We want our own inspection drone for pipelines and power lines: a fixed-wing aircraft, all electric, that takes off and lands vertically and carries a stabilised camera. Our workshop will build about 60 a year for our own crews and repair them too. The crews work from vans. It has to come apart and go together without tools, no section may be bigger than 1.4 by 1.1 m, and a damaged wing or tail must be swappable in the field. Packs are changed by hand. Assembled, it has to fit on our 3.2 m square landing mats.

Aim for 11 kg ready to fly, plus 1.5 kg of sensor box under the belly. The boxes exist: four M4 screws on 60 by 80 mm, and an M12 plug with 12 V and network. Our chargers are for 44.4 V packs. Hover should take about 1.8 kW without the box. With the box I want 75 minutes at 80 km/h on top of one take-off and landing, and at the end of the flight every lift drive should still have 1.3 times the thrust that hover asks of it. It must stand 3 g, in gusts and in hard landings.

The camera must pan all the way round, tilt from straight down to 25° above level, and hold the horizon in a 40° bank. Days go up to 35 °C in full sun, and a shower on the way home mustn't bring it down. Last thing: a crew member must be able to make the propellers safe from outside before touching anything, and a broken wire in that safety circuit must never stop the aircraft in the air.

## Design

**What the loads are**

I size for 13.9 kg: the 1.5 kg box and 12.4 kg of aircraft, which is what my estimate of the pieces adds up to, not the 11 kg asked for. That is 136 N in level flight and 409 N at 3 g. The centre of gravity lies about 102 mm behind the root's leading edge, so the rear lift pair carries 53%: 136 × 0.53 / 2 = 36 N per rotor.

**Separate rotors for lift and cruise**

Tilting the lift rotors forward would save two motors. But a propeller that hovers well has little pitch. At 5.8 inches (147 mm) it must turn 22.2 / 0.147 = 151 times a second at 80 km/h before it pulls much. That is 9,060 rpm, above the lift drive's 8,600. So four rotors lift, and two pushers with 8 inches of pitch do the cruising. The pushers, with propellers and controllers, cost about 0.45 kg.

Four 432 mm lift propellers sweep 0.586 m². Hovering at 12.4 kg then takes an ideal 1.12 kW, or 1.8 kW at an assumed overall efficiency of 62%. With 305 mm propellers it would be 2.6 kW.

**Two booms that carry the rotors and the tail**

Each boom hangs under the wing and carries two lift rotors 793 mm apart. An inverted V tail joins the booms, with a pusher at each end. The rotors lean outward by 7.5°. At 36 N a rear rotor pushes sideways with 4.7 N, 373 mm from the centre of gravity. That gives 1.8 N·m of yaw, which adds to the propeller's own reaction of 0.8 N·m.

The boom's core is a square carbon tube, 20 mm outside and 18.1 inside. A front rotor at 60 N, 384 mm ahead of the front bolts, bends it with 23 N·m; over 439 mm³ that is 52 MPa.

**Where it comes apart**

A one-piece wing of 2.75 m wouldn't go in the van. Joints at the roots leave wings 1.21 m long, each with its boom. Two carbon joiners locate each wing. A grooved pin and a sprung slider only hold it on, and a sunk button frees it.

The tail's 18 mm square tubes slide 160 mm into the boom tubes, with 0.05 mm of play on each side, and are held by thumb screws. Connectors at wing and tail mate as the parts slide home. They float, so they carry no load, and the live side has sunk sleeves.

**A wing without laminating**

The area is about 0.61 m², which asks for a lift coefficient of 0.74 at 80 km/h. Carbon sandwich skins would be lighter, but eight skins for each aircraft means 480 lay-ups a year. I use 1.1 mm ASA, vacuum-formed and bonded over routed PVC foam, with sintered ribs. This costs mass.

Carbon tubes take the bending. At 3 g the main joiner sees about 88 N·m at the root: 88,000 / 614 mm³ = 143 MPa. The weakest section lies further out, where the 16 mm outer spar leaves its bush: 46,000 / 166 mm³ = 277 MPa, counting nothing for the skins. That needs a proof load.

**Fuselage and legs**

At 60 a year moulds for the shells don't pay, so they are sintered PA12 with 1.5 mm walls, painted, in sections joined by bonded spigots. Inside is a frame of 2 mm phenolic laminate, cross-lapped and bonded. Its longerons rise round both spar sleeves, so battery and landing loads reach the wing directly.

The legs are bent 4 mm aluminium 7075. If 409 N lands on one pair, each foot takes 205 N, 109 mm outside the edge of the leg's mount. That gives 22 N·m on 69 mm³, or 322 MPa, against a yield near 500.

**What each axis asks for**

- Lift rotors: 0.8 N·m with payload; the motors are rated at 1.0 and peak at 1.35. At 60 N they ask 1.33, barely inside that peak: to be tested. Two ball bearings carry each shaft.
- Pushers: 0.24 N·m in cruise, rated 0.3. At their governed top speed they ask 0.44, below the 0.5 peak.
- Ailerons and ruddervators: about 0.06 N·m at 30 m/s; the servos give 0.4 and peak at 1.1. The surfaces turn on carbon pins in reamed eyes. A ruddervator has 1.8 mm at each end, because nylon grows in the sun and its panel is held by a carbon spar. An aileron has only 0.8 mm: its 470 mm of nylon fill both gaps after about 35 K, so they must be widened.
- Camera: under 0.005 N·m on each axis; the direct-drive motors give 0.04 in pan and 0.015 in tilt and roll. Tilt and roll have end stops 5° beyond their ranges, so their leads can't be wound up. Pan runs through a slip ring.

**Power, leads and air**

The pack holds 44.4 V × 18 Ah = 800 Wh. Full lift takes 4 × 38 A, with 3 A for the rest: 155 A for seconds. The pack's plug takes 180 A for a minute; its fuse is rated at 150 A, so the time it bears 155 A has to be tested. The lift branches have no fuses of their own, because a blown one would drop the aircraft.

The arming switch sits in a well under the front bay and closes to disarm. A broken lead therefore leaves the motors running, and the check before flight must see both its poles change. Each pole has its own pair of leads, and only both together disarm: with a single pair, a short between its leads would stop the motors in the air.

Power runs ahead of the main spar to the boom, then along both sides of its tube. Radio and computer give off 18 W under the avionics tray. A fan in the belly cover should draw about 2 litres a second past them, which warms the air by about 7.5 K.

**Building and servicing it**

The frame is built first and laid in the lower shell, where a groove places it. The spar sleeves go through before frame and upper shell cure, so they line up their own bores. These sleeves, every wing with its boom bolted on and every tail cure on one master jig. If each used its neighbour as a gauge, a tail would suit only its own pair of booms, as a spare has just 0.05 mm of play on each side.

The avionics tray is plugged 100 mm below its place, where every socket can be reached, then lifted and screwed in. The pack lies under a hatch with a slide latch and two turn-buttons.

**Check against the brief**

- Landing mat: met, 2.75 by 1.51 m over the turning rotors.
- Van: met. The largest section is a wing with its boom, 1.21 by 0.96 m, with its blades turned along the span. 
- No tools, pack change: met for wings, tail and pack.
- Field swaps: to be tested. The master jig gives all spares the same fit. If 0.5 mm of error is left at the end of a boom's tube, 365 mm behind its rear bolts, the tube must bend: 3 × 100,000 × 4,390 × 0.5 / 365³ = 14 N, at an assumed stiffness of 100,000 N/mm². But that tilts the end by 0.33 mm over the tubes' overlap, where 0.1 mm is free, so the real force has to be worked out. The fuselage shells are bonded, so damage there goes to the workshop.
- 11 kg: missed, at an estimated 12.4 kg. Nylon and ASA are the reason. Will you take 12.4 kg, or pay for carbon in both the wing skins and the nylon shells, with moulds for the shells? Whether that saves the 1.4 kg has to be worked out; the skins alone can't, as their 0.85 m² of 1.1 mm ASA weighs only about 1.0 kg.
- Sensor box: its screws, plug, 12 V and network are met. The boxes have 136 mm to the ground; are they lower?
- 44.4 V: met. Hover at 1.8 kW: to be tested.
- Thrust in hand: an estimated 55 N at 40 V against 36 N is 1.5 times. But a nearly empty pack may sag below 40 V under full lift, so the 47 N asked for has to be tested at its voltage then.
- 75 minutes: an estimated 450 W in cruise takes 563 Wh, and four minutes of hover at 2.2 kW another 147. That leaves about 90 Wh; to be tested.
- 3 g: to be tested. The legs hold a straight landing by calculation; sideways drift isn't counted yet. The outer spar's 277 MPa must be set against its maker's strength, and the laminate frame and the bonds aren't worked out, so all of them need a proof load.
- Camera: the angles are met looking ahead, with ±180° pan, −90 to +40° tilt and ±45° roll. In a 40° bank it can look no higher than the horizon toward the low side; with +30° of tilt it would end 10° below it. The leads twist through 95° downward, so they bear the 45° up to the upper end stop too. The yoke's roof ends 27 mm ahead of the pan axis. Its full round would pass 5.5 mm above the lens's axis at +40°, and the lens has a radius of 7.5 mm. Legs and sensor box stand in the view aft, the lift propellers in the view upward to the sides, and the pitot tube and nose can show at the top of the picture when it looks up. Straight ahead, above 32°, the tube stands in the middle of it. Will these views do, or must turret and tube move?
- 35 °C and a shower: to be tested. Hatches and wing roots have gaskets and the fuselage has drains, but the lift motors are open and the belly seam is unsealed. How hot the dark skins, their foam and the pack get in the sun has to be measured; the skins may have to be light.
- Making safe: not yet met. The switch stops all six propellers, but it is reached between the two front rotors, so the radio's kill command has to come first. A second switch with two poles must go into a wing tip, 0.6 m outside the lift rotors, at the cost of more leads and contacts in that wing. The tip is 20 mm thick and the present switch 22 mm deep, so a shallower one has to be found, and its leads and contacts have to be worked out. The servos stay live while the pack is plugged in.
- Broken wire: met for the switch's leads; the power board must also ignore a broken kill lead, which isn't settled. A short within one of the switch's two pairs of leads doesn't stop the motors either. As one broken lead leaves the switch without effect, the autopilot lets the position lights burn steadily only while both poles are closed. They flash singly while the propellers are live, and in pairs while only the radio's kill command holds them off, which would otherwise hide the broken lead. While they flash singly the crew stays clear of the rotors, and until they burn steadily it touches nothing but the switch. Whether this shows in full sun has to be tested.
- 60 a year: not shown. No piece needs production tooling beyond the forming moulds for the skins and jigs for drilling, reaming and bonding, but the hours, and the master jig's 240 cures if it takes one piece at a time, have to be worked out.

The model that follows doesn't have the second switch yet. It can't be released before that switch, its leads, its contacts, the board's response to a broken kill lead and the ailerons' gaps are settled; skins, shells, legs, turret and pitot tube wait for your answers.

design.py (build123d, millimetres) builds the pieces and their assembly, and ends with product, the parts list, where each made piece names the folder of its shop programs. Its other words: bodies: what moves as one, the first standing still; joins: how the copies of a body hold; joints: a tree, each at 0 in the pose drawn; stops: copies that meet at the end of a range; loops: pins that close a linkage; springs: their two ends; cables: drawn only; order: each copy with the way it comes from, and how far; show: about six seconds of the product at work; yearly: how many are made in a year; spec: the ratings, loads, sizes and flows of such a product; drives: what moves each axis; tools: tool points with their payload; balances: it walks, flies, swims or balances. Part 1 of 5:

FILE: design.py
"""Twin-boom VTOL inspection aircraft. x is the span (+x the left wing), y runs aft from the wing's leading edge, z up from the floor."""

import math
from bisect import bisect
from functools import cache

from build123d import *


GLUE = 0.1  # bond line
SPIGOT_FIT = 0.2  # bond line between two printed shells
SEAM = 0.4  # gap round hatches and covers
LIP = 10  # spigot between shell sections
LEAD_IN = 0.5  # chamfer on spigots, seats and shaft ends

# Fuselage. Rows: y, half width, keel, chine, crown
FUSELAGE = [(-436, 0, 226, 226, 226), (-400, 40, 191, 231, 257), (-350, 61, 169, 239, 276), (-280, 77, 153, 248, 290),
            (-200, 85, 143, 257, 300), (-110, 89, 138, 265, 309), (-41, 91, 137, 268, 312), (100, 91, 137, 268, 312),
            (200, 89, 139, 265, 307), (300, 82, 145, 255, 296), (400, 63, 156, 238, 275), (470, 41, 174, 223, 251), (516, 0, 214, 214, 214)]
FUSELAGE_FULL = (2.3, 2.8)  # fullness above and below the chine: 2 is an ellipse
FUSELAGE_WALL = 1.5
NOSE_SEAM, BAY_SEAM, CONE_SEAM, REAR_HATCH_END = -274, -41, 297, 430
DECK_SEAM, DECK_LIP = 222, 8  # where the centre section's upper and lower shells are bonded
DECK_RIB_X, DECK_BOSS = (88, 90), 18  # the deck's root ribs, and the length of its bosses round the sleeves
DOUBLER_W, DOUBLER_T, GROOVE_H = 5, 3.2, 2  # the belly's wall under its bulkheads; a groove on the front one places the frame
BELLY_Y, BELLY_Z, BELLY_OPENING, BELLY_SCREW_X, BELLY_SCREW_YS, BELLY_GRIP = (-26, 282), 166, 104, 57.5, (0, 125, 250), 3  # the service cover
BELLY_CLEAR, BELLY_COUNTERBORE = 3.8, 6.6  # wide, as cover and belly shrink differently in printing
FAIRING_FROM, FAIRING_TO, FAIRING_UP, FAIRING_DOWN = -72, 340, 62, 15  # the wing fillet's foot: y, and degrees from the chine
FRONT_SILL = ((NOSE_SEAM, 256), (BAY_SEAM, 284))  # y and z at the ends of each hatch's rim
REAR_SILL = ((CONE_SEAM, 280), (REAR_HATCH_END, 240))
FRONT_OPENING, REAR_OPENING, SILL_T = (120, 208), (72, 108), 2.5
GASKET_W, GASKET_T, GASKET_GAP = 5, 3, 2
DRAIN_D, DRAIN_YS = 2, (-50, 306)  # at the lowest points of front bay and tail cone
LATCH_YS, LATCH_SIDE, LATCH_SEAT, LATCH_TRAVEL = (-26, 282), 26, -4, 6
BOLT_W, BOLT_REACH, BOLT_Z = 8, 21, (-10, -7)
KEEPER_L, KEEPER_W, KEEPER_T, KEEPER_LAP, KEEPER_UP = 16, 14, 1.5, 5, 32  # on the seam
ANTENNAS = ((66, 100), (182, 85))  # y, height
SMA_D, DECK_PAD = 6.35, 3  # SMA: 1/4-36 UNS
COVER_Y, COVER_D, COVER_SEAT, COVER_PCD = -360, 60, 7, 50
GNSS_D, GNSS_H, GNSS_SEAT = 38, 12, 18
PITOT_D, PITOT_Z, PITOT_TIP, PITOT_L = 6, 194, -436, 52
PITOT_MOUTH, PITOT_FOOT, NIPPLE_D, NIPPLE_L, NIPPLE_PITCH = (4.4, 5.5), 4, 2.4, 6, 5  # the mouth's cone takes air that comes 20 degrees aslant
STATIC_AT, STATIC_HEAD, STATIC_SHANK = (-375, -22), (8, 1), (5, 6)  # y and degrees from the chine, where the skin bears the free air's pressure at any attitude
FAN, FAN_Y, FAN_SEAT, FAN_HOLES, FAN_FLANGE = (50, 10), 203, 148, 40, 4  # in the belly cover, under radio and computer
AIR_SLOT, AIR_PITCH, OUTLET_Y, OUTLET_L, COWL_HALF, COWL_WALL, BAFFLE = 3, 5, 264, 24, 37.5, 1.2, (240, 156)  # the baffle's y and top
PAYLOAD_Y, PAYLOAD_HOLES, PAYLOAD_SOCKET_Y, PAYLOAD_SOCKET_D = 90, (60, 80), 165, 12  # four M4 and a socket under the belly cover

PLATE = 2
SLOT = PLATE + 2 * GLUE
BULKHEADS, BULKHEAD_GAP, BULKHEAD_SILL = ((-256, 240), (-28, 212), (284, 212), (358, 232)), 113, 184  # y and top; the opening
LONGERON_X, LONGERON_Y, LONGERON_Z, LONGERON_LOBE = 53, (-262, 363), (177, 226), 4  # the lobes reach down round the leg mounts' screws
LAP_Z = (LONGERON_Z[0] + BULKHEAD_SILL) / 2  # longerons and bulkheads are halved into each other, and seat here
LONGERON_WINDOW, LONGERON_WINDOW_YS = (52, 22), (-214, -153, -92, 20, 86, 166, 230, 318)
TOWER, TOWER_WINDOW = ((60, 220), (68, 301), (104, 301), (194, 292), (214, 220)), (56, 46, 138, 255)  # it rises round both spars; window: size and middle
TRAY_Z, TRAY_HALF, TAB = 186, 50, 20
TRAY_TOP = TRAY_Z + PLATE
BATTERY_TRAY_Y, BATTERY_TABS = (-250, -30), (-232, -144, -56)
AVIONICS_TRAY_Y, TRAY_LUG, TRAY_LUG_X, TRAY_LUG_YS = (-24, 278), 8, 45.5, (-19, 125, 269)
TRAY_DROP, TRAY_SLOT, TRAY_SLOT_AT = 100, (30, 14), (35, 155)  # the tray is plugged this far under its place; the slots for its leads
BATTERY, BATTERY_Y, BATTERY_PLAY, STRAP_YS, STRAP_W = (100, 190, 88), -153, 0.3, (-208, -86), 20
STOP_T, STOP_H, STOP_TENON = 6, 24, (5, 15)  # the battery's stops; their tenons' heights above the tray
QS8, QS8_AT = (28, 26, 13), (-2, 9)  # the plug on the battery: length, width and height; its x, and its height above the top
BOARD, BOARD_Y, BOARD_HOLES, BOARD_LIFT = (94, 104, 1.6), 38, (84, 94), 10
# The board's connectors: x and y of the middle, and the pitch. Those for the wings are the left ones
BATTERY_PINS, LIFT_PINS, PUSHER_PINS, SERVO_PINS, SWITCH_PINS = (0, -33, 14), (39.5, -29, 7.2), (29, -29, 5), (39, -3, 3.96), (22, -3, 2)
HEADER_Y, HEADERS = 46, {"turret": -32, "radio": -23, "autopilot": -9, "reserve": 7, "payload": 22, "computer": 31}
AUTOPILOT, AUTOPILOT_Y, DAMPER_PAD = (44, 82, 30), 133, 4
RADIO, RADIO_Y, COMPUTER, COMPUTER_Y, BOX_HOLES = (70, 44, 18), 198, (70, 56, 26), 250, 56
SWITCH, SWITCH_POLE, SWITCH_AT, SWITCH_WELL, SENSOR, SENSOR_Y = (21, 15), 3.7, (0, -236, 154), (34, 28), (20, 16, 12), -264  # its two poles lie this far from its middle

# Legs
LEG_YS, LEG_T, LEG_R, LEG_W, LEG_TOE = (-172, 338), 4, 24, 26, 14
LEG_Z, LEG_ROOT, LEG_KNEE, LEG_ANKLE, LEG_SLOPE = 165, 8, 74, 157, 57  # middle of the sheet
LEG_SCREWS, FOOT_WALL, FOOT_H, FOOT_L = (15, 31), 2.5, 14, 42
LEG_MOUNT_W, LEG_MOUNT_T, LEG_MOUNT_EAR, LEG_MOUNT_SCREWS, LEG_MOUNT_SCREW_Z = 20, 8, 6, (-26, 10), 181

# Wing: NACA 4415 at the root, thinning outward
WING_Z, INCIDENCE, CAMBER = 275, 1.4, 0.04
STUB_X, ROOT_X, JOINT_X, PANEL_END, TIP_X = 177, 219, 690, 1225, 1249
ROOT_FOIL, TIP_FOIL = (0, 287, 43), (50, 155, 21)  # leading edge, chord, thickness
TRAILING_EDGE = 2.4  # two skins thick
SKIN, SKIN_BOND, SKIN_GAP = 1.1, 0.14, 0.09
TIP_ROWS = [(1249, 50, 205, 21, 0, 0), (1278, 53, 203, 20, 2, 5), (1306, 62, 201, 17, 7, 13), (1331, 80, 201, 13, 15, 24),
            (1351, 109, 203, 9, 26, 35), (1365, 150, 206, 5, 37, 43), (1375, 203, 211, 1.4, 48, 47)]  # x, leading, trailing edge, thickness, rise, roll
TIP_PLUG, TIP_PLUG_AT, LIGHT_AT, LIGHT = (14, 44, 9), (124, 5.5), (1283, 58, 3.5), (16, 9, 7)
LIGHT_SOCKET, LIGHT_PLUG = (5.8, 12), (5, 8)  # across and long
MAIN_SPAR, REAR_SPAR, OUTER_SPAR = (88, 9.6), (180, 8.7), (88, 6)  # y, z in the wing
MAIN_SLEEVE, MAIN_JOINER, REAR_SLEEVE, REAR_JOINER, SPAR_TUBE = (27, 25.1), (25, 22), (14, 12.1), (12, 10), (16, 14)
SPARS = ((MAIN_SPAR, MAIN_SLEEVE[0]), (REAR_SPAR, REAR_SLEEVE[0]))
SLEEVE_END, BUSH_X, SPAR_END, REAR_PLUG, JOINER_PLAY = 474, 402, 1232, 8, 0.8
RIB_T, RIB_SHORT, TONGUE = 3, 15, 11  # ribs and cores end short of the trailing edge
CELL_W, CELL_WEB, CELL_R, CELL_L, CORE_NOSE = 23, 4, 5.5, 100, 12  # the cores' cells
LOOM_Y, LOOM_TOP, LEAD_AT, LEAD_HOLE, LEAD_CROSSING = (27, 54), 13, (22, 5), 8, 880  # cable ways in the wing
PLUG, PLUG_AT, PLUG_FLOAT = (18, 30, 14), (42, 5), 0.4  # wing connector
BOOM_PLUG, BOOM_SOCKET_H, BOOM_PLUG_AT = (30, 14, 9.5), 15, (444, 42, -4)  # boom connector
HARDPOINT_W, HARDPOINT_PITCH, HARDPOINT_FOOT, HARDPOINT_WALL = 12, 52, 14, 2.2
FRONT_BOLT, REAR_BOLT, LUG_T, BOOM_BUSH = (66, -11.5), (195, -6.5), 9, (7.5, 5.8, 10, 1)  # y and seat of the boom's bolts; sleeve, bore, flange
AILERON_X, AILERON_HINGE, AILERON_Z, AILERON_R, AILERON_TUBE, HORN_X = 745, (217, 184), 3.4, (5.8, 4.4), 5, 955
HINGE_T, HINGE_EYE, HINGE_TAIL, HINGE_INSET, HINGE_TONGUE = 4, 4.6, (14, -1.5, 2.3), 3.2, (18, -3.3, 2.7)  # tail: y, z, radius; tongue: length, from and to z
HINGE_GAP, HINGE_PLAY, HINGE_SEAT, END_GAP, ROOT_GAP = 1, 0.5, 6, 0.8, 0.8
PIN_RUN, PIN_LAND, KNUCKLE_X = 0.05, 10, 6  # a hinge pin lies dry in reamed eyes and lands, shut in at both ends
ROOT_SEAL, TIP_PLAY = (1.4, 5), 0.5  # the root gasket lies between these depths under the skin

# Wing lock, about the pin's axis on the stub's end face
LOCK_AT, LOCK_PIN, LOCK_GROOVE, LOCK_COLLAR, LOCK_SHANK = (135, 5.5), 8, 5, 12, 12
LOCK_T, LOCK_HALF, LOCK_Z, LOCK_SCREWS = 7, 17, (-11, 18), 25
SLIDER_T, SLIDER_HALF, SLIDER_Z, SLIDER_TRAVEL, SLIDER_DROP, BUTTON_W, BUTTON_END = 4, 7, (-8.2, 7), 2, 1.65, 6, -13.5
SLIDER_SLOT = 0.8  # the hole is this much longer downward, so that the pin clears it with the button pressed home
BUTTON_WELL = 14  # the button lies sunk in it, 1 under the skin, where only a fingertip reaches
SPRING_D, SPRING_WIRE, SPRING_L = 3.8, 0.5, 9

# Servo and linkage, about the hinge at the horn
LINK_L, SERVO_DROP, ARM_L, ARM_X, HORN_T, BALL_D, BALL_W = 70, 2.5, 14, (-3, -0.5), 4, 4.8, 4
SERVO_X, SERVO_Y, SERVO_T, SERVO_LUG = (-39.5, -4), (-22, 8), 10, 3.5
SERVO_PLUG, SERVO_PLUG_Y = (8, 3, 4), -15  # width, what stands out, and height
SERVO_COVER_X, SERVO_COVER_Y, SERVO_COVER_T, SERVO_COVER_INSET = (-49.5, 15), (-100, -54), 1.5, 4.5
SERVO_SEAT = -SERVO_DROP - SERVO_T / 2

# Booms, rolled outward with their lift motors. Rows as for the fuselage, about the boom's axis
BOOM_X, BOOM_Z, CANT = 442, 248, 7.5
BOOM = [(-375, 0, -12, -12, -12), (-363, 14, -22, -11, 0), (-345, 26, -24, -9, 12), (-318, 34, -24, -6, 20), (-295, 30, -24, -4, 22),
        (-268, 19, -24, 0, 22), (-190, 18.5, -24, 0, 22), (-150, 18, -16, 4, 24), (-100, 18, -15, 5, 26), (0, 18, -15, 5, 26), (300, 18, -15, 4, 23),
        (325, 18, -17, 3, 23), (355, 19, -24, 0, 23), (425, 20, -24, 0, 23), (450, 30, -24, -2, 23), (478, 37, -24, -3, 23),
        (505, 32, -24, -2, 23), (535, 24, -23, 0, 24), (563, 22, -23, 0, 24), (890, 22, -23, 0, 24), (942, 20.5, -20.5, 0, 20.5)]
BOOM_FULL, BOOM_WALL = (2.8, 3.2), 1.2
SADDLE_Y, TAIL_SEAM, TAIL_SPIGOT, TAIL_FIT = (-6, 284), 580, 17, 0.4
BOOM_TUBE, BOOM_BORE, BOOM_TUBE_Y = 20, 18.1, (-324, 560)
TAIL_TUBE, TAIL_BORE, TAIL_TUBE_Y = 18, 16, (400, 860)  # it slides 160 deep into the boom's tube, which bears it on all four flats
PILOT_D, PILOT_HEAD, PILOT_CONE, PILOT_SHANK, PILOT_BORE = 17.7, 4, 1.2, 12, 12  # on the tail tube's end
LIFT_YS, WELL_D, SKIRT_Z = (-318, 475), 60, -25
MOUNT_T, MOUNT_D, MOUNT_W, MOUNT_SPAN, MOUNT_WEB, MOUNT_DROP, MOUNT_PITCH = 3, 36, 12, 58, 3, 7, 73
ESC, ESC_FLANGE, ESC_SCREW, ESC_SEAT, ESC_YS = (22, 52, 11), (24, 72, 1.5), (-7, 31), -22.5, (-226, 388, 690)
ESC_PLUG, ESC_PLUG_AT, ESC_PINS = (13, 3.5, 7), (3.5, 5), 3.6  # at each end, beside the screw: width, what stands out, and height; x and z; pitch
TAIL_PLUG, TAIL_PLUG_Z, TAIL_NOSE = (20, 12, 8), 15.8, (16, 5, 4.4)
THUMB_AT, THUMB_SEAT = (22.4, 571, -3), 20.55
CHANNEL_X, ESC_NOTCH, WELL_RIB = 13, (-3.5, 9), 7.6  # cable ways beside the tube; from x and length of those at the controllers' ends
FIREWALL_Y, FIREWALL_D, FIREWALL_T, FIREWALL_SEAT, FIREWALL_WIRES = 900, 37, 8, 21, 13
VENT, VENT_PITCH, VENT_YS = (3, 22), 7, (880, 923)  # cooling slots under the pusher motor and ahead of its firewall

# Motors and propellers
LIFT_D, LIFT_H, LIFT_PCD, LIFT_PROP, LIFT_HUB, PROP_PILOT, PROP_SCREWS, CLAMP_D, CLAMP_T = 56, 29, 25, 432, 7, 4, 12, 20, 2
PUSH_D, PUSH_H, PUSH_CROSS, PUSH_PROP, PUSH_HUB, PUSH_SHAFT, PUSH_CLOCK = 35, 50, (25, 19), 305, 10, 6, 30
# Blades: share of the radius, chord ahead of and behind the axis, thickness, pitch angle. The lift blades have 5.8 inch of pitch
LIFT_BLADE = [(0.03, 7, 7, 4.5, 4), (0.12, 9, 10, 4.5, 20), (0.22, 14, 22, 4, 25), (0.34, 16, 27, 3.6, 17.7), (0.5, 15, 23, 3, 12.2),
              (0.7, 13, 16, 2.2, 8.8), (0.88, 10, 10, 1.5, 7), (0.97, 7, 6, 1.1, 6.4), (1, 2, 2, 0.6, 6.2)]
PUSH_BLADE = [(0.04, 4.5, 4.5, 6, 20), (0.14, 6, 7, 5, 40), (0.26, 10, 13, 4, 38), (0.42, 12, 17, 3.2, 27), (0.58, 11, 16, 2.6, 20),
              (0.75, 9, 12, 2, 16), (0.9, 6, 7, 1.4, 13), (0.97, 4, 4, 1, 12), (1, 1.5, 1.5, 0.6, 12)]

# Inverted V tail, measured along its slope from the boom's axis
TAIL_SLOPE, TAIL_ROOT, TAIL_TOP = 29, 46, 424
TAIL_ROOT_FOIL, TAIL_TOP_FOIL, TAIL_EDGE, TAIL_WALL = (759, 171, 19), (834, 107, 12), 1.4, 0.9
TAIL_FLARE = [(46, 0, 0, 0), (37, 0.5, 0.5, 0.5), (29, 3, 3, 3), (23, 8, 7, 7), (17, 17, 9, 12), (9, 26, 9, 15)]  # along the slope: ahead, behind, thicker
RUDDER_CHORD, RUDDER_R, RUDDER_TUBE, RUDDER_HORN = 26, 3.4, 4, 90
RUDDER_HINGES, RUDDER_HINGE_T, RUDDER_TONGUE = (48.2, 235, 421.8), 3, (16, 3)
RUDDER_END_GAP = 1.8  # the middle hinge locates a ruddervator; its ends have room to grow in the sun, which the panel on its carbon spar doesn't
TAIL_SPAR, TAIL_SPAR_Y, TAIL_SPAR_ENDS = (8, 6), 874, (15, 438)

# Camera turret, about the ball's centre
TURRET_Y, TURRET_Z, TURRET_R, BALL_HALF, BALL_WALL, BALL_SEAM, WINDOW_D = -312, 112, 35, 22.7, 1.6, -14, 24
YOKE_GAP, YOKE_ROOF, YOKE_TOP, YOKE_NECK, YOKE_FRONT, CAP_D, CAP_X, CAP_SCREWS = 0.8, 36.5, 41, 45, -27, 39, 28, 32  # the roof's front edge clears the lens at full tilt
SMALL_D, SMALL_H, SMALL_PCD, SMALL_SHAFT, SMALL_FLAT, TILT_BACK, ROLL_BACK = 24, 10, 12, 5, 2, 31, 30
PAN_D, PAN_H, PAN_PCD, PAN_FIXED_PCD = 35, 17, 20, 25
BASE_Z, BASE_SIDE, BASE_SCREWS, BASE_T, DAMPER_D, DAMPER_H, DAMPER_R = 158, 68, 56, 2, 8, 14, 25
AXLE_D, AXLE_BORE, BEARING_D, BEARING_W, BEARING_X, CAMERA = 8, 5, 16, 5, 23.5, (20, 24)  # bearing 688
BALL_FAN, BALL_FAN_Y, BALL_FAN_SEAT, SINK, SINK_Y = (20, 6), 4, -24, (14, 4), 7  # the camera's fan and its two heat sinks
BALL_SLOT, BALL_SLOT_PITCH, BALL_OUTLET, HOOD_END = 2, 3.4, (44, 12), -23  # the outlet: degrees behind the bottom, and length
TILT_RANGE, ROLL_RANGE, OVERRUN = (-90, 40), 45, 5  # the controller's ranges; end stops this far beyond them save the leads from twisting off
PEG_D, PEG_R, PEG_ANGLE, PEG_REACH, PEG_PLAY = 5, 14, 45, 2, 0.5  # the tilt stop: a peg on the bearing cap reaches into a track in the ball's side
ROLL_LUG, ROLL_FIN = (3, 18), (2.5, 14, 16)  # the roll stop: width and outer radius of the cradle's lug; thickness, inner radius and front of the ball's two fins


# ---------------------------------------------------------------- features and places

CUT = Mode.SUBTRACT
UP = (Align.CENTER, Align.CENTER, Align.MIN)
FAR = 2000


def sin(degrees):
    return math.sin(math.radians(degrees))


def cos(degrees):
    return math.cos(math.radians(degrees))


def block(x0, x1, y0, y1, z0, z1):
    return Solid.make_box(abs(x1 - x0), abs(y1 - y0), abs(z1 - z0), Plane((min(x0, x1), min(y0, y1), min(z0, z1))))


def zone(y0, y1):
    return block(-FAR, FAR, y0, y1, -FAR, FAR)


def rod(d, start, end):
    way = Vector(end) - Vector(start)
    return Solid.make_cylinder(d / 2, way.length, Plane(start, z_dir=way))


def mouth(d, at, way):
    """The lead-in of a bore that starts at a face and runs along way."""
    way = Vector(way).normalized()
    return Solid.make_cone(d / 2 + 1.5 * LEAD_IN, d / 2 - LEAD_IN / 2, 2 * LEAD_IN, Plane(Vector(at) - way * LEAD_IN / 2, z_dir=way))


def post(d, z0, z1, x=0, y=0):
    return rod(d, (x, y, z0), (x, y, z1))


def pad(width, length, radius, z0, z1, x=0, y=0):
    """An upright block with round corners."""
    outline = Face(Wire.make_rect(width, length, Plane((x, y, z0))))
    return Solid.extrude(outline.fillet_2d(radius, outline.vertices()), (0, 0, z1 - z0))


def ring(d, count, start=0):
    return [(d / 2 * cos(start + k * 360 / count), d / 2 * sin(start + k * 360 / count)) for k in range(count)]


def corners(width, length):
    return [(x * width / 2, y * length / 2) for y in (-1, 1) for x in (-1, 1)]


def along(origin, way):
    """A place whose z points along way."""
    return Plane(origin, z_dir=way).location


def across(place, even="x"):
    """The same place on the right side, for a piece that is symmetric or mirrored in its own x, y or z."""
    plane = Plane(place)
    origin, x, z = (Vector(-v.X, v.Y, v.Z) for v in (plane.origin, plane.x_dir, plane.z_dir))
    return Plane(origin, x_dir=-x if even == "x" else x, z_dir=-z if even == "z" else z).location


def both(*places, even="x"):
    return [*places, *(across(place, even) for place in places)]


def mirrored(left):
    return mirror(left, Plane.YZ)


def point(place, *at):
    return (place * Pos(*at)).position


def heading(place, *way):
    return point(place, *way) - place.position


def mix(a, b, share):
    return [p + (q - p) * share for p, q in zip(a, b)]


FLIP = Rot(0, 180, 0)
WING = Pos(0, 0, WING_Z) * Rot(-INCIDENCE, 0, 0)
BOOM_AXIS = Pos(BOOM_X, 0, BOOM_Z) * Rot(0, CANT, 0)
TAIL = Pos(BOOM_X, 0, BOOM_Z) * Rot(0, TAIL_SLOPE, 0)
TURRET = Pos(0, TURRET_Y, TURRET_Z)
LOCK = WING * Pos(STUB_X, *LOCK_AT)


# ---------------------------------------------------------------- lofted bodies

def section(rows, y):
    """Half width, keel, chine and crown at y, on curves that don't overshoot the rows and close round where a row has no width."""
    table = [(r[1] ** 2, (r[3] - r[2]) ** 2, r[3], (r[4] - r[3]) ** 2) for r in rows]
    rates = [[(q - p) / (s[0] - r[0]) for p, q in zip(a, b)] for r, s, a, b in zip(rows, rows[1:], table, table[1:])]
    slopes = [rates[0], *([2 * p * q / (p + q) if p * q > 0 else 0 for p, q in zip(a, b)] for a, b in zip(rates, rates[1:])), rates[-1]]
    k = min(max(bisect([r[0] for r in rows], y) - 1, 0), len(rows) - 2)
    step = rows[k + 1][0] - rows[k][0]
    t = (y - rows[k][0]) / step
    half, below, chine, above = ((1 + 2 * t) * (1 - t) ** 2 * a + t * (1 - t) ** 2 * step * p + t * t * (3 - 2 * t) * b + t * t * (t - 1) * step * q
                                 for a, b, p, q in zip(table[k], table[k + 1], slopes[k], slopes[k + 1]))
    return math.sqrt(half), chine - math.sqrt(below), chine, chine + math.sqrt(above)


def girth(rows, full, y, angle, wall=0):
    """The point of the section at y that lies angle degrees above the chine, wall inside the skin."""
    half, keel, chine, crown = section(rows, y)
    if wall:
        inset = [wall * math.hypot(1, b - a) for a, b in zip(section(rows, y - 0.5), section(rows, y + 0.5))]
        half, keel, crown = half - inset[0], keel + inset[1], crown - inset[3]
    high, n = (crown - chine, full[0]) if sin(angle) >= 0 else (chine - keel, full[1])
    reach = (abs(cos(angle)) ** n + abs(sin(angle)) ** n) ** (-1 / n)
    return Vector(half * reach * cos(angle), y, chine + high * reach * sin(angle))


def oval(rows, full, y, wall=0):
    edges = []
    for side in (1, -1):
        points = [girth(rows, full, y, side * 15 * k, wall) for k in range(13)]
        rise = Vector(0, 0, points[1].Z - points[0].Z)
        edges.append(Edge.make_spline(points, [rise, -rise], parameters=list(range(13)), scale=False))
    return Wire(edges)


def hull(rows, full, y0, y1, wall, count):
    """A smooth body from y0 to y1; its sections crowd together toward a round end."""
    first, last = (0 if y0 == rows[0][0] else 90), (180 if y1 == rows[-1][0] and not rows[-1][1] else 90)
    y0, y1 = y0 + (first == 0) * (0.1 + 3 * wall), y1 - (last == 180) * (0.1 + 3 * wall)
    shares = [k / (count - 1) for k in range(count)]
    if first < last:
        first, last = max(first, 4), min(last, 176)
        shares = [(cos(first) - cos(first + (last - first) * s)) / (cos(first) - cos(last)) for s in shares]
    return Solid.make_loft([oval(rows, full, y0 + (y1 - y0) * s, wall) for s in shares])


@cache
def fuselage(y0=FUSELAGE[0][0], y1=FUSELAGE[-1][0], wall=0):
    return hull(FUSELAGE, FUSELAGE_FULL, y0, y1, wall, min(3 + round((y1 - y0) / 20), 36))


@cache
def boom(y0, y1, wall=0):
    return hull(BOOM, BOOM_FULL, y0, y1, wall, 3 + round((y1 - y0) / (11 if y0 < SADDLE_Y[0] - 2 * LIP or SADDLE_Y[1] <= y0 < TAIL_SEAM - 30 else 25)))


def on_skin(y, angle):
    """A place on the fuselage's skin: z outward, y aft."""
    at, round_it, aft = (girth(FUSELAGE, FUSELAGE_FULL, y + dy, angle + turn) for dy, turn in ((0, 0), (0, -0.01), (0.1, 0)))
    normal = (round_it - at).cross(aft - at).normalized()
    return Plane(at, x_dir=(aft - at).cross(normal), z_dir=normal).location


def foil_points(lead, chord, thick, camber, edge, wall=0, back=None):
    """A NACA four-digit section as (y, z), from the upper trailing edge round the nose to the lower; back cuts it short."""
    def skin(s):
        f = s * s
        mean = camber * chord * (1 - ((f - 0.4) / (0.4 if f < 0.4 else 0.6)) ** 2)
        half = 5 * thick * (0.2969 * abs(s) - 0.126 * f - 0.3516 * f ** 2 + 0.2843 * f ** 3 - 0.1036 * f ** 4) + edge / 2 * f
        return Vector(lead + chord * f, mean + math.copysign(half, s))
    end = 1 if back is None else math.sqrt((back - lead) / chord)
    spots = [end * (1 - k / 14) for k in range(29)]
    ways = [(skin(s + 1e-4) - skin(s - 1e-4)).normalized() for s in spots]
    return [(skin(s).X + wall * way.Y, skin(s).Y - wall * way.X) for s, way in zip(spots, ways)]


def foil_wire(points, *tail):
    curve = Edge.make_spline(points, parameters=list(range(len(points))))
    closing = [curve @ 1, *tail, curve @ 0]
    return Wire([curve, *(Edge.make_line(a, b) for a, b in zip(closing, closing[1:]))])


def wing_foil(x):
    return mix(ROOT_FOIL, TIP_FOIL, (x - ROOT_X) / (TIP_X - ROOT_X))


def wing_edge(x):
    return sum(wing_foil(x)[:2])


def aileron_axis(x):
    """The hinge's y and the aileron's nose radius at x."""
    return mix((AILERON_HINGE[0], AILERON_R[0]), (AILERON_HINGE[1], AILERON_R[1]), (x - JOINT_X) / (PANEL_END - JOINT_X))


def rear_web(x):
    hinge, radius = aileron_axis(x)
    return hinge - radius - HINGE_GAP


def wing_wire(x, wall=0, back=None, web=False):
    """The wing's section at x. With web it ends in the drafted wall ahead of the aileron."""
    back = rear_web(x) - 0.9 * wall - 0.6 if web else back
    points = [Vector(x, y, z) for y, z in foil_points(*wing_foil(x), CAMBER, TRAILING_EDGE, wall, back)]
    return foil_wire(points, *[Vector(x, back + 0.6, 0)] * web)


@cache
def wing(x0, x1, wall=0, short=0, web=False):
    """The wing from x0 to x1, wall inside its skin and ending short of its trailing edge."""
    return Solid.make_loft([wing_wire(x, wall, wing_edge(x) - short, web) for x in (x0, x1)], ruled=True)


def fairing(wall=0, short=0):
    """The left wing stub, wall inside its skin: it leaves the root section along the span and sweeps into the fuselage."""
    def curve(a, b, c, steps):
        return [a * (1 - t) ** 2 + b * 2 * t * (1 - t) + c * t * t for t in (k / steps for k in range(1, steps + 1))]
    lines, end = [], math.sqrt(1 - short / wing_foil(STUB_X)[1])
    for k, (y, z) in enumerate(foil_points(*wing_foil(STUB_X), CAMBER, TRAILING_EDGE, wall, wing_edge(STUB_X) - short)):
        s, root = end * (1 - k / 14), point(WING, STUB_X - 1.5 * wall, y, z)
        angle = 7 + 12 * s * s + 2 * s + 2.6 * s * (1 - s * s) * (FAIRING_UP - 11 if s > 0 else FAIRING_DOWN + 11)
        foot = Plane(Pos(0, 0, -wall * s ** 3) * on_skin(FAIRING_FROM + (FAIRING_TO - FAIRING_FROM) * s * s, angle)).offset(-1.2 * wall)
        corner = root - Vector(((root - foot.origin).dot(foot.z_dir) - 4) / foot.z_dir.X, 0, 0)
        sunk = foot.origin + (foot.origin - corner) * 0.4
        core = Vector(6, sunk.Y, 255 + (foot.origin.Z - 255) * 0.6)
        lines.append([root, *curve(root, corner, foot.origin, 8), *curve(foot.origin, sunk, core, 8)])
    return Solid.make_loft([foil_wire(list(points)) for points in zip(*lines)])


@cache
def airframe():
    """The fuselage's outer body with both wing stubs."""
    stub = fairing()
    return fuselage().fuse(stub).fuse(stub.mirror(Plane.YZ))


def tail_foil(s):
    return mix(TAIL_ROOT_FOIL, TAIL_TOP_FOIL, (s - TAIL_ROOT) / (TAIL_TOP - TAIL_ROOT))


def rudder_axis(s):
    return sum(tail_foil(s)[:2]) - RUDDER_CHORD


def tail_wire(x, foil, wall=0, back=None):
    return foil_wire([Vector(x, y, z) for y, z in foil_points(*foil, 0, TAIL_EDGE, wall, back)])


def tail(s0, s1, wall=0, ahead=0):
    """The left tail half from s0 to s1, ending ahead of the ruddervator's hinge."""
    return Solid.make_loft([tail_wire(-s, tail_foil(s), wall, rudder_axis(s) - ahead) for s in (s0, s1)], ruled=True)


def tail_stub():
    lead, chord, thick = TAIL_ROOT_FOIL
    return Solid.make_loft([tail_wire(-s, (lead - ahead - (TAIL_ROOT - s) / 5, chord + ahead + behind + (TAIL_ROOT - s) / 5, thick + more)) for s, ahead, behind, more in TAIL_FLARE])


APEX_R = (BOOM_X - TAIL_TOP * cos(TAIL_SLOPE)) / sin(TAIL_SLOPE)
APEX = Pos(0, 0, BOOM_Z + TAIL_TOP * sin(TAIL_SLOPE) - APEX_R * cos(TAIL_SLOPE))  # centre of the arch


def arch(wall=0, back=None, spread=TAIL_SLOPE):
    """The bend that joins the tail halves, about its centre."""
    lead, chord, thick = TAIL_TOP_FOIL
    turns = [spread * k / 4 for k in range(-4, 5)]
    sweeps = [1 - (turn / TAIL_SLOPE) ** 2 for turn in turns]
    return Solid.make_loft([Rot(0, turn, 0) * Pos(0, 0, APEX_R) * tail_wire(0, (lead + 8 * sweep, chord - 2 * sweep, thick), wall, back) for turn, sweep in zip(turns, sweeps)])


def tip(rows, wall=0, short=0):
    wires = []
    for x, lead, trail, thick, rise, roll in rows:
        edge = TRAILING_EDGE * (0.5 + 0.5 * thick / TIP_FOIL[2])
        points = foil_points(lead, trail - lead, thick, CAMBER, edge, wall, trail - short)
        wires.append(Pos(x, 0, rise) * Rot(0, -roll, 0) * foil_wire([Vector(0, y, z) for y, z in points]))
    return Solid.make_loft(wires)


def flap_wire(x, hinge, radius, edge, thick):
    """A control surface's section: a round nose about the hinge (y, z) and two flats to the trailing edge (y, z)."""
    centre, end = Vector(x, *hinge), Vector(x, *edge)
    aft = (end - centre).normalized()
    up = Vector(0, -aft.Z, aft.Y)
    rim = [centre + up * radius, end + up * thick / 2, end - up * thick / 2, centre - up * radius]
    return Wire([Edge.make_three_point_arc(rim[3], centre - aft * radius, rim[0]), *(Edge.make_line(a, b) for a, b in zip(rim, rim[1:]))])


def blade(diameter, rows):
    """One blade along +x; it leads toward +y and pushes toward -z."""
    wires = []
    for share, ahead, behind, thick, pitch in rows:
        points = [Vector(0, -y, -z) for y, z in foil_points(-ahead, ahead + behind, thick, 0.02, 0.4)]
        wires.append(Pos(share * diameter / 2, 0, 0) * Rot(-pitch, 0, 0) * foil_wire(points[::2]))
    return Solid.make_loft(wires)


# ---------------------------------------------------------------- fuselage

TAP_PILOT, TAP_CLEAR, TAP_HEAD = 1.75, 2.5, 4.8  # for 2.2 tapping screws
LARGE_PILOT = 2.3  # for 2.9 tapping screws
M2_CLEAR, M3_CLEAR, M4_CLEAR = 2.4, 3.4, 4.5
M3_INSERT, M4_INSERT, SINK_D = 4, 5, 6.8
COVER = on_skin(COVER_Y, 90)
LATCHES = [on_skin(LATCH_YS[0], 90), on_skin(LATCH_YS[1], 90) * Rot(0, 0, 180)]
KEEPERS = [on_skin(NOSE_SEAM, KEEPER_UP), on_skin(REAR_HATCH_END, KEEPER_UP + 10) * Rot(0, 0, 180)]
STATIC_PORTS = both(on_skin(*STATIC_AT))
KEEPER_SCREW, KEEPER_PILOT = -5, 7.3  # its hole is blind, to keep the rain out
KEEPER_PIVOT, KEEPER_FLANGE, KEEPER_RUBBER, KEEPER_SQUEEZE = 3.4, (7, 0.5), 1, 0.15
ANTENNA_FEET = [Pos(0, y, section(FUSELAGE, y)[3] - 0.8) for y, _ in ANTENNAS]


def sill(ends):
    """The middle of a hatch's sloping rim."""
    (y0, z0), (y1, z1) = ends
    return Pos(0, (y0 + y1) / 2, (z0 + z1) / 2) * Rot(math.degrees(math.atan2(z1 - z0, y1 - y0)), 0, 0)


def layer(ends, z0, z1=FAR):
    return sill(ends) * block(-FAR, FAR, -FAR, FAR, z0, z1)


def sleeve(rows, full, y, y0, y1, wall):
    """The section at y, wall inside the skin, drawn straight from y0 to y1: a socket, or the inside of a spigot."""
    return Solid.extrude(Pos(0, y0 - y, 0) * Face(oval(rows, full, y, wall)), (0, y1 - y0, 0))


def spigot(rows, full, y, length, wall):
    """A sleeve that stands out from the seam at y and tapers at its end."""
    stations = ((0, 0), (length - math.copysign(2 * LEAD_IN, length), 0), (length, LEAD_IN))
    return Solid.make_loft([Pos(0, step, 0) * oval(rows, full, y, wall + less) for step, less in stations], ruled=True)


def fuselage_spigot(y, length):
    return spigot(FUSELAGE, FUSELAGE_FULL, y, length, FUSELAGE_WALL + SPIGOT_FIT)


def fuselage_sleeve(y, y0, y1, walls, gap=0):
    return sleeve(FUSELAGE, FUSELAGE_FULL, y, y0, y1, walls * FUSELAGE_WALL + gap)


def hatch_well(ends, gap=0):
    """What lies above a sill, between the walls that close its two ends."""
    return layer(ends, gap) & zone(ends[0][0] + FUSELAGE_WALL + gap, ends[1][0] - FUSELAGE_WALL - gap)


def bolt_way(latch):
    return latch * block(-BOLT_W / 2 - 0.4, BOLT_W / 2 + 0.4, -BOLT_REACH - 2, 0, BOLT_Z[0] - 0.1, BOLT_Z[1] + 0.5)


def leg_slot(y):  # unsealed: it faces down, as does the belly cover's seam, and what gets in leaves by the drains
    return block(-100, 100, y - LEG_W / 2 - 0.5, y + LEG_W / 2 + 0.5, LEG_Z - LEG_T / 2 - 1.5, LEG_Z + LEG_T / 2 + 0.5)


def drain(y):
    return post(DRAIN_D, 0, LEG_Z, 0, y)


def keeper_bosses(place):
    return [seat * post(7, -KEEPER_PILOT - 1.2, 0.1, 0, KEEPER_SCREW) for seat in both(place)]


def keeper_pilots(place):
    return [seat * post(TAP_PILOT, -KEEPER_PILOT, 1, 0, KEEPER_SCREW) for seat in both(place)]


def make_nose():
    seat = BASE_Z + BASE_T
    with BuildPart() as nose:
        add(fuselage(FUSELAGE[0][0], NOSE_SEAM))
        add(fuselage_spigot(NOSE_SEAM, LIP) & block(-FAR, FAR, -FAR, FAR, 0, FRONT_SILL[0][1] - SILL_T - SEAM))
        add(pad(BASE_SIDE + 4, BASE_SIDE + 4, 9, seat, seat + 30, 0, TURRET_Y))
        add(keeper_bosses(KEEPERS[0]))
        with BuildPart(mode=Mode.PRIVATE) as room:
            add(fuselage(FUSELAGE[0][0], NOSE_SEAM - 4, FUSELAGE_WALL))
            add(fuselage_sleeve(NOSE_SEAM, NOSE_SEAM - 4, NOSE_SEAM + LIP + 1, 2, SPIGOT_FIT))
            add(block(-BASE_SIDE / 2 - 3, BASE_SIDE / 2 + 3, TURRET_Y - BASE_SIDE / 2 - 3, NOSE_SEAM - 1, 100, seat + 7.5), mode=CUT)
            add([COVER * post(COVER_D + 4, -COVER_SEAT - 2, 5), *(COVER * post(7, -COVER_SEAT - 9.5, 0, x, y) for x, y in ring(COVER_PCD, 4, 45)), COVER * post(GNSS_D + 6, -GNSS_SEAT - 2, 0)], mode=CUT)
            add(rod(PITOT_D + 5, (0, PITOT_TIP, PITOT_Z), (0, PITOT_TIP + PITOT_L - PITOT_FOOT, PITOT_Z)), mode=CUT)
            add(keeper_bosses(KEEPERS[0]) + [port * post(STATIC_HEAD[0] + 3, -STATIC_SHANK[1], 1) for port in STATIC_PORTS], mode=CUT)
        add(room.part, mode=CUT)
        add([pad(BASE_SIDE + 1, BASE_SIDE + 1, 7.5, 100, seat, 0, TURRET_Y), post(2 * DAMPER_R + 12, 100, seat + 30, 0, TURRET_Y)], mode=CUT)  # turret seat
        add(post(2 * TURRET_R + 2, 100, TURRET_Z + YOKE_TOP + 1, 0, TURRET_Y), mode=CUT)
        add([post(M3_INSERT, seat, seat + 6, x, TURRET_Y + y) for x, y in corners(BASE_SCREWS, BASE_SCREWS)], mode=CUT)
        add([COVER * post(COVER_D, -COVER_SEAT, 10), COVER * post(GNSS_D + 2, -GNSS_SEAT, 0), COVER * post(10, -GNSS_SEAT - 3, 0)], mode=CUT)
        add([COVER * post(TAP_PILOT, -COVER_SEAT - 8, 0, x, y) for x, y in ring(COVER_PCD, 4, 45)], mode=CUT)
        add(rod(PITOT_D + 2 * GLUE, (0, PITOT_TIP, PITOT_Z), (0, PITOT_TIP + PITOT_L, PITOT_Z)), mode=CUT)
        add([port * post(d + 2 * GLUE, -deep, 2) for port in STATIC_PORTS for d, deep in (STATIC_HEAD, (STATIC_SHANK[0], 10))], mode=CUT)
        add(keeper_pilots(KEEPERS[0]), mode=CUT)
    return nose.part


def make_nose_cover():
    with BuildPart() as cover:
        add(COVER.inverse() * fuselage(FUSELAGE[0][0], NOSE_SEAM))
        add(post(COVER_D - 2 * SEAM, -COVER_SEAT, 10), mode=Mode.INTERSECT)
        add(post(GNSS_D + 2, -COVER_SEAT, -3.5), mode=CUT)
        with Locations(*[(x, y, 2) for x, y in ring(COVER_PCD, 4, 45)]):
            CounterBoreHole(TAP_CLEAR / 2, TAP_HEAD / 2, 6.5, 12)
    return cover.part


def make_front_bay():
    with BuildPart() as bay:
        add(airframe() & zone(NOSE_SEAM, BAY_SEAM))
        add([hatch_well(FRONT_SILL), bolt_way(LATCHES[0])], mode=CUT)
        add(fuselage_spigot(BAY_SEAM, LIP) - layer(FRONT_SILL, -SILL_T - 14))
        with BuildPart(mode=Mode.PRIVATE) as room:
            add(fuselage_sleeve(NOSE_SEAM, NOSE_SEAM - 1, NOSE_SEAM + LIP + 0.5, 1))
            add(fuselage(NOSE_SEAM + LIP + 0.5, BAY_SEAM - 4, FUSELAGE_WALL))
            add(fuselage_sleeve(BAY_SEAM, BAY_SEAM - 4, BAY_SEAM + LIP + 1, 2, SPIGOT_FIT))
            add([layer(FRONT_SILL, -SILL_T), Pos(SWITCH_AT) * pad(*(size + 2 * FUSELAGE_WALL for size in SWITCH_WELL), 7.5, -20, PLATE)], mode=CUT)
        add(room.part, mode=CUT)
        add([Pos(SWITCH_AT) * pad(*SWITCH_WELL, 6, -20, 0), Pos(SWITCH_AT) * pad(*SWITCH, 1.5, -1, PLATE + 1)], mode=CUT)  # the arming switch's well
        add(sill(FRONT_SILL) * pad(*FRONT_OPENING, 10, -SILL_T - 1, 1), mode=CUT)
        add([leg_slot(LEG_YS[0]), drain(DRAIN_YS[0])], mode=CUT)
    return bay.part


def centre_room():
    return [fuselage(BAY_SEAM - 1, CONE_SEAM - LIP - 0.5, FUSELAGE_WALL), fuselage_sleeve(CONE_SEAM, CONE_SEAM - LIP - 0.5, CONE_SEAM + 1, 1)]


BELLY_SCREWS = [(side * BELLY_SCREW_X, y) for y in BELLY_SCREW_YS for side in (1, -1)]
TRAY_LUGS = [(side * TRAY_LUG_X, y) for y in TRAY_LUG_YS for side in (1, -1)]
PAYLOAD_SCREWS, KEEL = [(x, PAYLOAD_Y + y) for x, y in corners(*PAYLOAD_HOLES)], section(FUSELAGE, PAYLOAD_Y)[1]
PAYLOAD_SEAT, SOCKET_SEAT = KEEL - 0.5, KEEL + 3

def make_centre_belly():
    with BuildPart() as belly:
        add(airframe() & block(-FAR, FAR, BAY_SEAM, CONE_SEAM, 0, DECK_SEAM))
        with BuildPart(mode=Mode.PRIVATE) as room:
            add(centre_room())
            for y, top in BULKHEADS[1:3]:
                add(block(-FAR, FAR, y - DOUBLER_W / 2, y + DOUBLER_W / 2, 0, top) - fuselage(BAY_SEAM - 1, CONE_SEAM - LIP - 0.5, DOUBLER_T), mode=CUT)
            y, top = BULKHEADS[1]
            for side in (-1, 1):
                add(block(-FAR, FAR, y + side * (PLATE / 2 + SPIGOT_FIT), y + side * DOUBLER_W / 2, 0, top) - fuselage(BAY_SEAM - 1, CONE_SEAM - LIP - 0.5, DOUBLER_T + GROOVE_H), mode=CUT)
            add([block(-FAR, FAR, *BELLY_Y, 0, BELLY_Z + SILL_T), *(post(9.5, BELLY_Z, BELLY_Z + 7, x, y) for x, y in BELLY_SCREWS)], mode=CUT)  # flanges and bosses
            add([block(x, 2 * x, y - 1.5, y + 1.5, BELLY_Z, BELLY_Z + 7) for x, y in BELLY_SCREWS], mode=CUT)  # ribs from the bosses to the wall
        add(room.part, mode=CUT)
        add([block(-FAR, FAR, *BELLY_Y, 0, BELLY_Z), block(-BELLY_OPENING / 2, BELLY_OPENING / 2, *BELLY_Y, 0, BELLY_Z + 10)], mode=CUT)
        add([post(M3_INSERT, BELLY_Z, BELLY_Z + 8, x, y) for x, y in BELLY_SCREWS], mode=CUT)
    return belly.part


FAN_BORE, FAN_SCREWS, FAN_LEAD_Y = FAN[0] - 3, [(x, FAN_Y + y) for x, y in corners(FAN_HOLES, FAN_HOLES)], FAN_Y - 7


def grille(d, width, pitch, z0, z1, y):
    """Slots along y that fill a circle."""
    count = int((d / 2 - width) / pitch)
    return [pad(width, 2 * math.sqrt(d * d / 4 - (abs(k) * pitch + width / 3) ** 2), 0.45 * width, z0, z1, k * pitch, y) for k in range(-count, count + 1)]


def cowl():
    """The fan's seat, and the walls that lead its air aft, over a baffle and through the computer's fins."""
    front, outer = FAN_Y - FAN[0] / 2 - SEAM, COWL_HALF + COWL_WALL
    walls = block(-outer, outer, front - COWL_WALL, FAR, 0, TRAY_Z) - block(-COWL_HALF, COWL_HALF, front, FAR, 0, TRAY_Z)
    seat = pad(FAN[0] + 2, FAN[0] + 2, 4, 0, FAN_SEAT, 0, FAN_Y) - post(FAN_BORE, 0, TRAY_Z, 0, FAN_Y)
    return [walls - block(0, FAR, FAN_LEAD_Y - 2, FAN_LEAD_Y + 2, FAN_SEAT + 3, TRAY_Z), seat, block(-outer, outer, BAFFLE[0], BAFFLE[0] + COWL_WALL, 0, BAFFLE[1])]


def make_belly_cover():
    """It closes the avionics bay, ducts outside air over radio and computer, and carries the payload under the centre of gravity."""
    with BuildPart() as cover:
        add(fuselage() & block(-FAR, FAR, BELLY_Y[0] + SEAM, BELLY_Y[1] - SEAM, 0, BELLY_Z - SEAM))
        with BuildPart(mode=Mode.PRIVATE) as room:
            add(centre_room()[0])
            add([post(11, 0, TRAY_Z, x, y) for x, y in BELLY_SCREWS] + [post(PAYLOAD_SOCKET_D + 9, 0, SOCKET_SEAT + 4, 0, PAYLOAD_SOCKET_Y)], mode=CUT)
            add([block(-FAR, FAR, y - 0.8, y + 0.8, 0, BELLY_Z - 10) for _, y in PAYLOAD_SCREWS[::2]], mode=CUT)
            add(cowl(), mode=CUT)
        add(room.part, mode=CUT)
        add([slot - zone(FAN_Y - 1, FAN_Y + 1) for slot in grille(FAN_BORE - 1, AIR_SLOT, AIR_PITCH, 0, FAN_SEAT, FAN_Y)], mode=CUT)  # inlet
        add([pad(AIR_SLOT, OUTLET_L, 0.45 * AIR_SLOT, 0, BELLY_Z, k * AIR_PITCH, OUTLET_Y) for k in range(-6, 7)], mode=CUT)  # outlet
        add([post(LARGE_PILOT, FAN_SEAT - 6.1, FAN_SEAT, x, y) for x, y in FAN_SCREWS], mode=CUT)
        add([post(9, BELLY_Z - 2, BELLY_Z, x, y) for x, y in BELLY_SCREWS] + [post(11, PAYLOAD_SEAT, PAYLOAD_SEAT + 12, x, y) for x, y in PAYLOAD_SCREWS])
        add([post(d, 0, top, x, y) for d, top in ((BELLY_CLEAR, BELLY_Z), (BELLY_COUNTERBORE, BELLY_Z - BELLY_GRIP)) for x, y in BELLY_SCREWS], mode=CUT)
        add([post(M4_INSERT, 0, PAYLOAD_SEAT + 10, x, y) for x, y in PAYLOAD_SCREWS], mode=CUT)
        add([post(PAYLOAD_SOCKET_D + more, 0, top, 0, PAYLOAD_SOCKET_Y) for more, top in ((2 * GLUE, BELLY_Z), (5, SOCKET_SEAT))], mode=CUT)
    return cover.part


def make_centre_deck():
    left_and_right = lambda solids: [*solids, *(solid.mirror(Plane.YZ) for solid in solids)]
    socket = WING * Pos(STUB_X, *PLUG_AT) * Rot(0, 90, 0)
    stub_room = fairing(FUSELAGE_WALL, 26) & zone(BAY_SEAM + LIP + 2, CONE_SEAM - LIP - 2)
    lip = block(-FAR, FAR, BAY_SEAM + LIP + 1, CONE_SEAM - LIP - 2, DECK_SEAM - DECK_LIP, DECK_SEAM + 4)
    with BuildPart() as centre:
        add(airframe() & block(-FAR, FAR, BAY_SEAM, CONE_SEAM, DECK_SEAM, FAR))
        add(fuselage(BAY_SEAM - 1, CONE_SEAM - LIP - 0.5, FUSELAGE_WALL + GLUE) & lip)
        with BuildPart(mode=Mode.PRIVATE) as room:
            add(centre_room())
            add(lip - fuselage(BAY_SEAM - 1, CONE_SEAM - LIP - 0.5, 2 * FUSELAGE_WALL + GLUE), mode=CUT)
            add(left_and_right([stub_room]))
            add(left_and_right([block(*DECK_RIB_X, 66, 196, 240, 320), LOCK * block(-18, 0, -19, 19, -25, 35), socket * pad(PLUG[2] + 6, PLUG[1] + 6, 4, -14, 0)]), mode=CUT)  # root ribs and bosses
            add(left_and_right([WING * rod(d + 4, (STUB_X - DECK_BOSS, *at), (STUB_X, *at)) for at, d in SPARS]), mode=CUT)
            add([latch * pad(LATCH_SIDE + 10, LATCH_SIDE + 3, 3, LATCH_SEAT, 2) for latch in LATCHES] + [foot * post(16, -DECK_PAD, 3) for foot in ANTENNA_FEET], mode=CUT)
        add(room.part, mode=CUT)
        add([WING * rod(d + 2 * SPIGOT_FIT, (-STUB_X - 1, *at), (STUB_X + 1, *at)) for at, d in SPARS], mode=CUT)
        add([WING * mouth(d + 2 * SPIGOT_FIT, (x, *at), (-1, 0, 0)) for at, d in SPARS for x in (STUB_X, DECK_RIB_X[1], -DECK_RIB_X[0], DECK_BOSS - STUB_X)], mode=CUT)  # the sleeves come from the left
        lock = [LOCK * Rot(0, 90, 0) * pad(LOCK_Z[1] - LOCK_Z[0] + 0.6, 2 * LOCK_HALF + 0.6, 3, -LOCK_T, 1, -sum(LOCK_Z) / 2),
                LOCK * pad(2 * BUTTON_WELL - 2, BUTTON_WELL, 5, -30, LOCK_Z[0]), LOCK * rod(LOCK_PIN + 1, (-16, 0, 0), (0, 0, 0)),
                *(LOCK * rod(M3_INSERT, (-LOCK_T - 6.5, y, 0), (0, y, 0)) for y in (-LOCK_SCREWS / 2, LOCK_SCREWS / 2))]
        add(left_and_right(lock + [socket * pad(PLUG[2] + 0.2, PLUG[1] + 0.2, 3, -15, 1), socket * pad(PLUG[2] + 4.2, PLUG[1] + 4.2, 4, -1.5, 1)]), mode=CUT)
        add([latch * pad(LATCH_SIDE + 2 * GLUE, LATCH_SIDE + 2 * GLUE, 2, -9, 5) for latch in LATCHES], mode=CUT)
        for foot in ANTENNA_FEET:
            add([foot * post(12, 0, 5), foot * post(SMA_D + 0.2, -5, 1)], mode=CUT)
    return centre.part


def make_tail_cone():
    with BuildPart() as cone:
        add(airframe() & zone(CONE_SEAM, FAR))
        add(keeper_bosses(KEEPERS[1]))
        add([hatch_well(REAR_SILL), bolt_way(LATCHES[1])], mode=CUT)
        add(fuselage_spigot(CONE_SEAM, -LIP) - layer(REAR_SILL, -SILL_T - 22))
        with BuildPart(mode=Mode.PRIVATE) as room:
            add(fuselage_sleeve(CONE_SEAM, CONE_SEAM - LIP - 1, CONE_SEAM + 4, 2, SPIGOT_FIT))
            add(fuselage(CONE_SEAM + 4, FUSELAGE[-1][0], FUSELAGE_WALL))
            add(layer(REAR_SILL, -SILL_T) & zone(CONE_SEAM - LIP - 2, REAR_HATCH_END + 0.5), mode=CUT)
            add(keeper_bosses(KEEPERS[1]), mode=CUT)
        add(room.part, mode=CUT)
        add(sill(REAR_SILL) * pad(*REAR_OPENING, 10, -SILL_T - 1, 1), mode=CUT)
        add([leg_slot(LEG_YS[1]), drain(DRAIN_YS[1]), *keeper_pilots(KEEPERS[1])], mode=CUT)
    return cone.part


def hatch(ends, opening, latch):
    """A shell with closed ends and a flange that presses the gasket."""
    y0, y1 = ends[0][0] + FUSELAGE_WALL + SEAM, ends[1][0] - FUSELAGE_WALL - SEAM
    with BuildPart() as lid:
        add(airframe() & hatch_well(ends, SEAM))
        with BuildPart(mode=Mode.PRIVATE) as room:
            add(fuselage(y0 + FUSELAGE_WALL, y1 - FUSELAGE_WALL, FUSELAGE_WALL))
            add(layer(ends, GASKET_GAP, GASKET_GAP + SILL_T) - sill(ends) * pad(*opening, 10, -5, 10), mode=CUT)
        add(room.part, mode=CUT)
        add(bolt_way(latch), mode=CUT)
    return lid.part


def make_front_hatch():
    return hatch(FRONT_SILL, FRONT_OPENING, LATCHES[0])


def make_rear_hatch():
    return hatch(REAR_SILL, REAR_OPENING, LATCHES[1])


def gasket(width, length):
    with BuildPart() as seal:
        with BuildSketch():
            RectangleRounded(width + 2 * GASKET_W, length + 2 * GASKET_W, 10 + GASKET_W)
            RectangleRounded(width, length, 10, mode=CUT)
        extrude(amount=GASKET_T)
    return seal.part


def make_front_gasket():
    return gasket(*FRONT_OPENING)


def make_rear_gasket():
    return gasket(*REAR_OPENING)


def make_keeper():
    with BuildPart() as keeper:
        with BuildSketch():
            with Locations((0, KEEPER_LAP - KEEPER_W / 2)):
                RectangleRounded(KEEPER_L, KEEPER_W, 3)
            with Locations((0, KEEPER_SCREW)):
                Circle(KEEPER_PIVOT / 2 + 0.15, mode=CUT)
        extrude(amount=KEEPER_T)
    return keeper.part


# ---------------------------------------------------------------- frame and legs

def halving(way):
    """Half of a cross lap, open toward way along y. The cutter's reliefs lie beside its floor, which stays flat."""
    with BuildSketch() as slot:
        with Locations((0, way * 5)):
            Rectangle(SLOT, 10)
        with Locations((0, way * SLOT / 2)):
            SlotCenterToCenter(SLOT + 2 * GLUE, SLOT)
    return slot.sketch


def bulkhead(y, top, wall=FUSELAGE_WALL, notched=False):
    """It lies flat, with the aircraft's z as its y, and follows the narrower of its two faces."""
    narrow = y + math.copysign(PLATE / 2, y)
    outline = Plane.XZ.offset(-narrow).to_local_coords(Face(oval(FUSELAGE, FUSELAGE_FULL, narrow, wall + GLUE)))
    with BuildPart() as plate:
        with BuildSketch():
            add(outline if outline.normal_at().Z > 0 else -outline)
            with Locations((0, top + 50)):
                Rectangle(300, 100, mode=CUT)
            with Locations((0, BULKHEAD_SILL + 60)):
                RectangleRounded(BULKHEAD_GAP, 120, 1.5, mode=CUT)
            add([Pos(x, LAP_Z) * halving(1) for x in (-LONGERON_X, LONGERON_X)], mode=CUT)
            keel = section(FUSELAGE, y)[1]
            with Locations((0, (keel + BULKHEAD_SILL) / 2 + 2)):
                SlotOverall(56, BULKHEAD_SILL - keel - 20, mode=CUT)
            if notched:  # the arming switch's well passes as the front bay slides on
                with Locations((0, SWITCH_AT[2] + PLATE + SEAM - 10)):
                    RectangleRounded(SWITCH_WELL[0] + 2 * (FUSELAGE_WALL + SEAM), 20, 1.5, mode=CUT)
        extrude(amount=PLATE)
    return plate.part


def make_bulkhead_a():
    return bulkhead(*BULKHEADS[0], notched=True)


def make_bulkhead_b():
    return bulkhead(*BULKHEADS[1], DOUBLER_T)


def make_bulkhead_c():
    return bulkhead(*BULKHEADS[2], DOUBLER_T)


def make_bulkhead_d():
    return bulkhead(*BULKHEADS[3])


FRAME_SCREW_YS = [[y + math.copysign(1, y) * step for step in LEG_MOUNT_SCREWS] for y in LEG_YS]  # each mount's ears point toward the wing
LONGERON_BORES = [(d + 2 * GLUE, *tuple(point(WING, 0, *at))[1:]) for at, d in SPARS]
STOP_YS = [BATTERY_Y + side * (BATTERY[1] / 2 + BATTERY_PLAY + STOP_T / 2) for side in (-1, 1)]


def make_longeron():
    """It lies flat, with the aircraft's y and z as its x and y. It hangs on both spars' sleeves and sets their pitch."""
    (y0, y1), (z0, z1) = LONGERON_Y, LONGERON_Z
    with BuildPart() as plate:
        with BuildSketch() as outline:
            with Locations(((y0 + y1) / 2, (z0 + z1) / 2)):
                Rectangle(y1 - y0, z1 - z0)
            Polygon(*TOWER[::-1], align=None)
            with Locations(*[(sum(ys) / 2, z0) for ys in FRAME_SCREW_YS]):
                Rectangle(LEG_MOUNT_SCREWS[1] - LEG_MOUNT_SCREWS[0] + 14, 2 * LONGERON_LOBE)
            fillet(outline.vertices(), 1.5)
            add([Pos(y, LAP_Z) * halving(-1) for y, _ in BULKHEADS], mode=CUT)
            with Locations(*[(y, (z0 + z1) / 2 + 5) for y in LONGERON_WINDOW_YS]):
                SlotOverall(*LONGERON_WINDOW, mode=CUT)
            with Locations(TOWER_WINDOW[2:]):
                RectangleRounded(*TOWER_WINDOW[:2], 14, mode=CUT)
            for d, y, z in LONGERON_BORES:
                with Locations((y, z)):
                    Circle(d / 2, mode=CUT)
            with Locations(*[(y, TRAY_Z + PLATE / 2) for y in BATTERY_TABS]):
                SlotCenterToCenter(TAB, SLOT, mode=CUT)
            with Locations(*[(y, TRAY_TOP + TRAY_LUG / 2) for y in TRAY_LUG_YS]):
                RectangleRounded(TRAY_LUG + 2 * GLUE, TRAY_LUG + 2 * GLUE, 1.5, mode=CUT)
            with Locations(*[(y, TRAY_TOP + sum(STOP_TENON) / 2) for y in STOP_YS]):
                RectangleRounded(STOP_T + 2 * GLUE, STOP_TENON[1] - STOP_TENON[0] + 2 * GLUE, 1.5, mode=CUT)
            with Locations(*[(y, LEG_MOUNT_SCREW_Z) for ys in FRAME_SCREW_YS for y in ys]):
                Circle(M3_CLEAR / 2, mode=CUT)
        extrude(amount=PLATE)
        add([mouth(d, (y, z, PLATE), (0, 0, -1)) for d, y, z in LONGERON_BORES], mode=CUT)
    return plate.part


def tenon(width, height, x0, x1, y, z):
    """A bar along x with round edges."""
    return Pos(0, y, z) * Rot(0, 90, 0) * pad(height, width, 1.5, x0, x1)
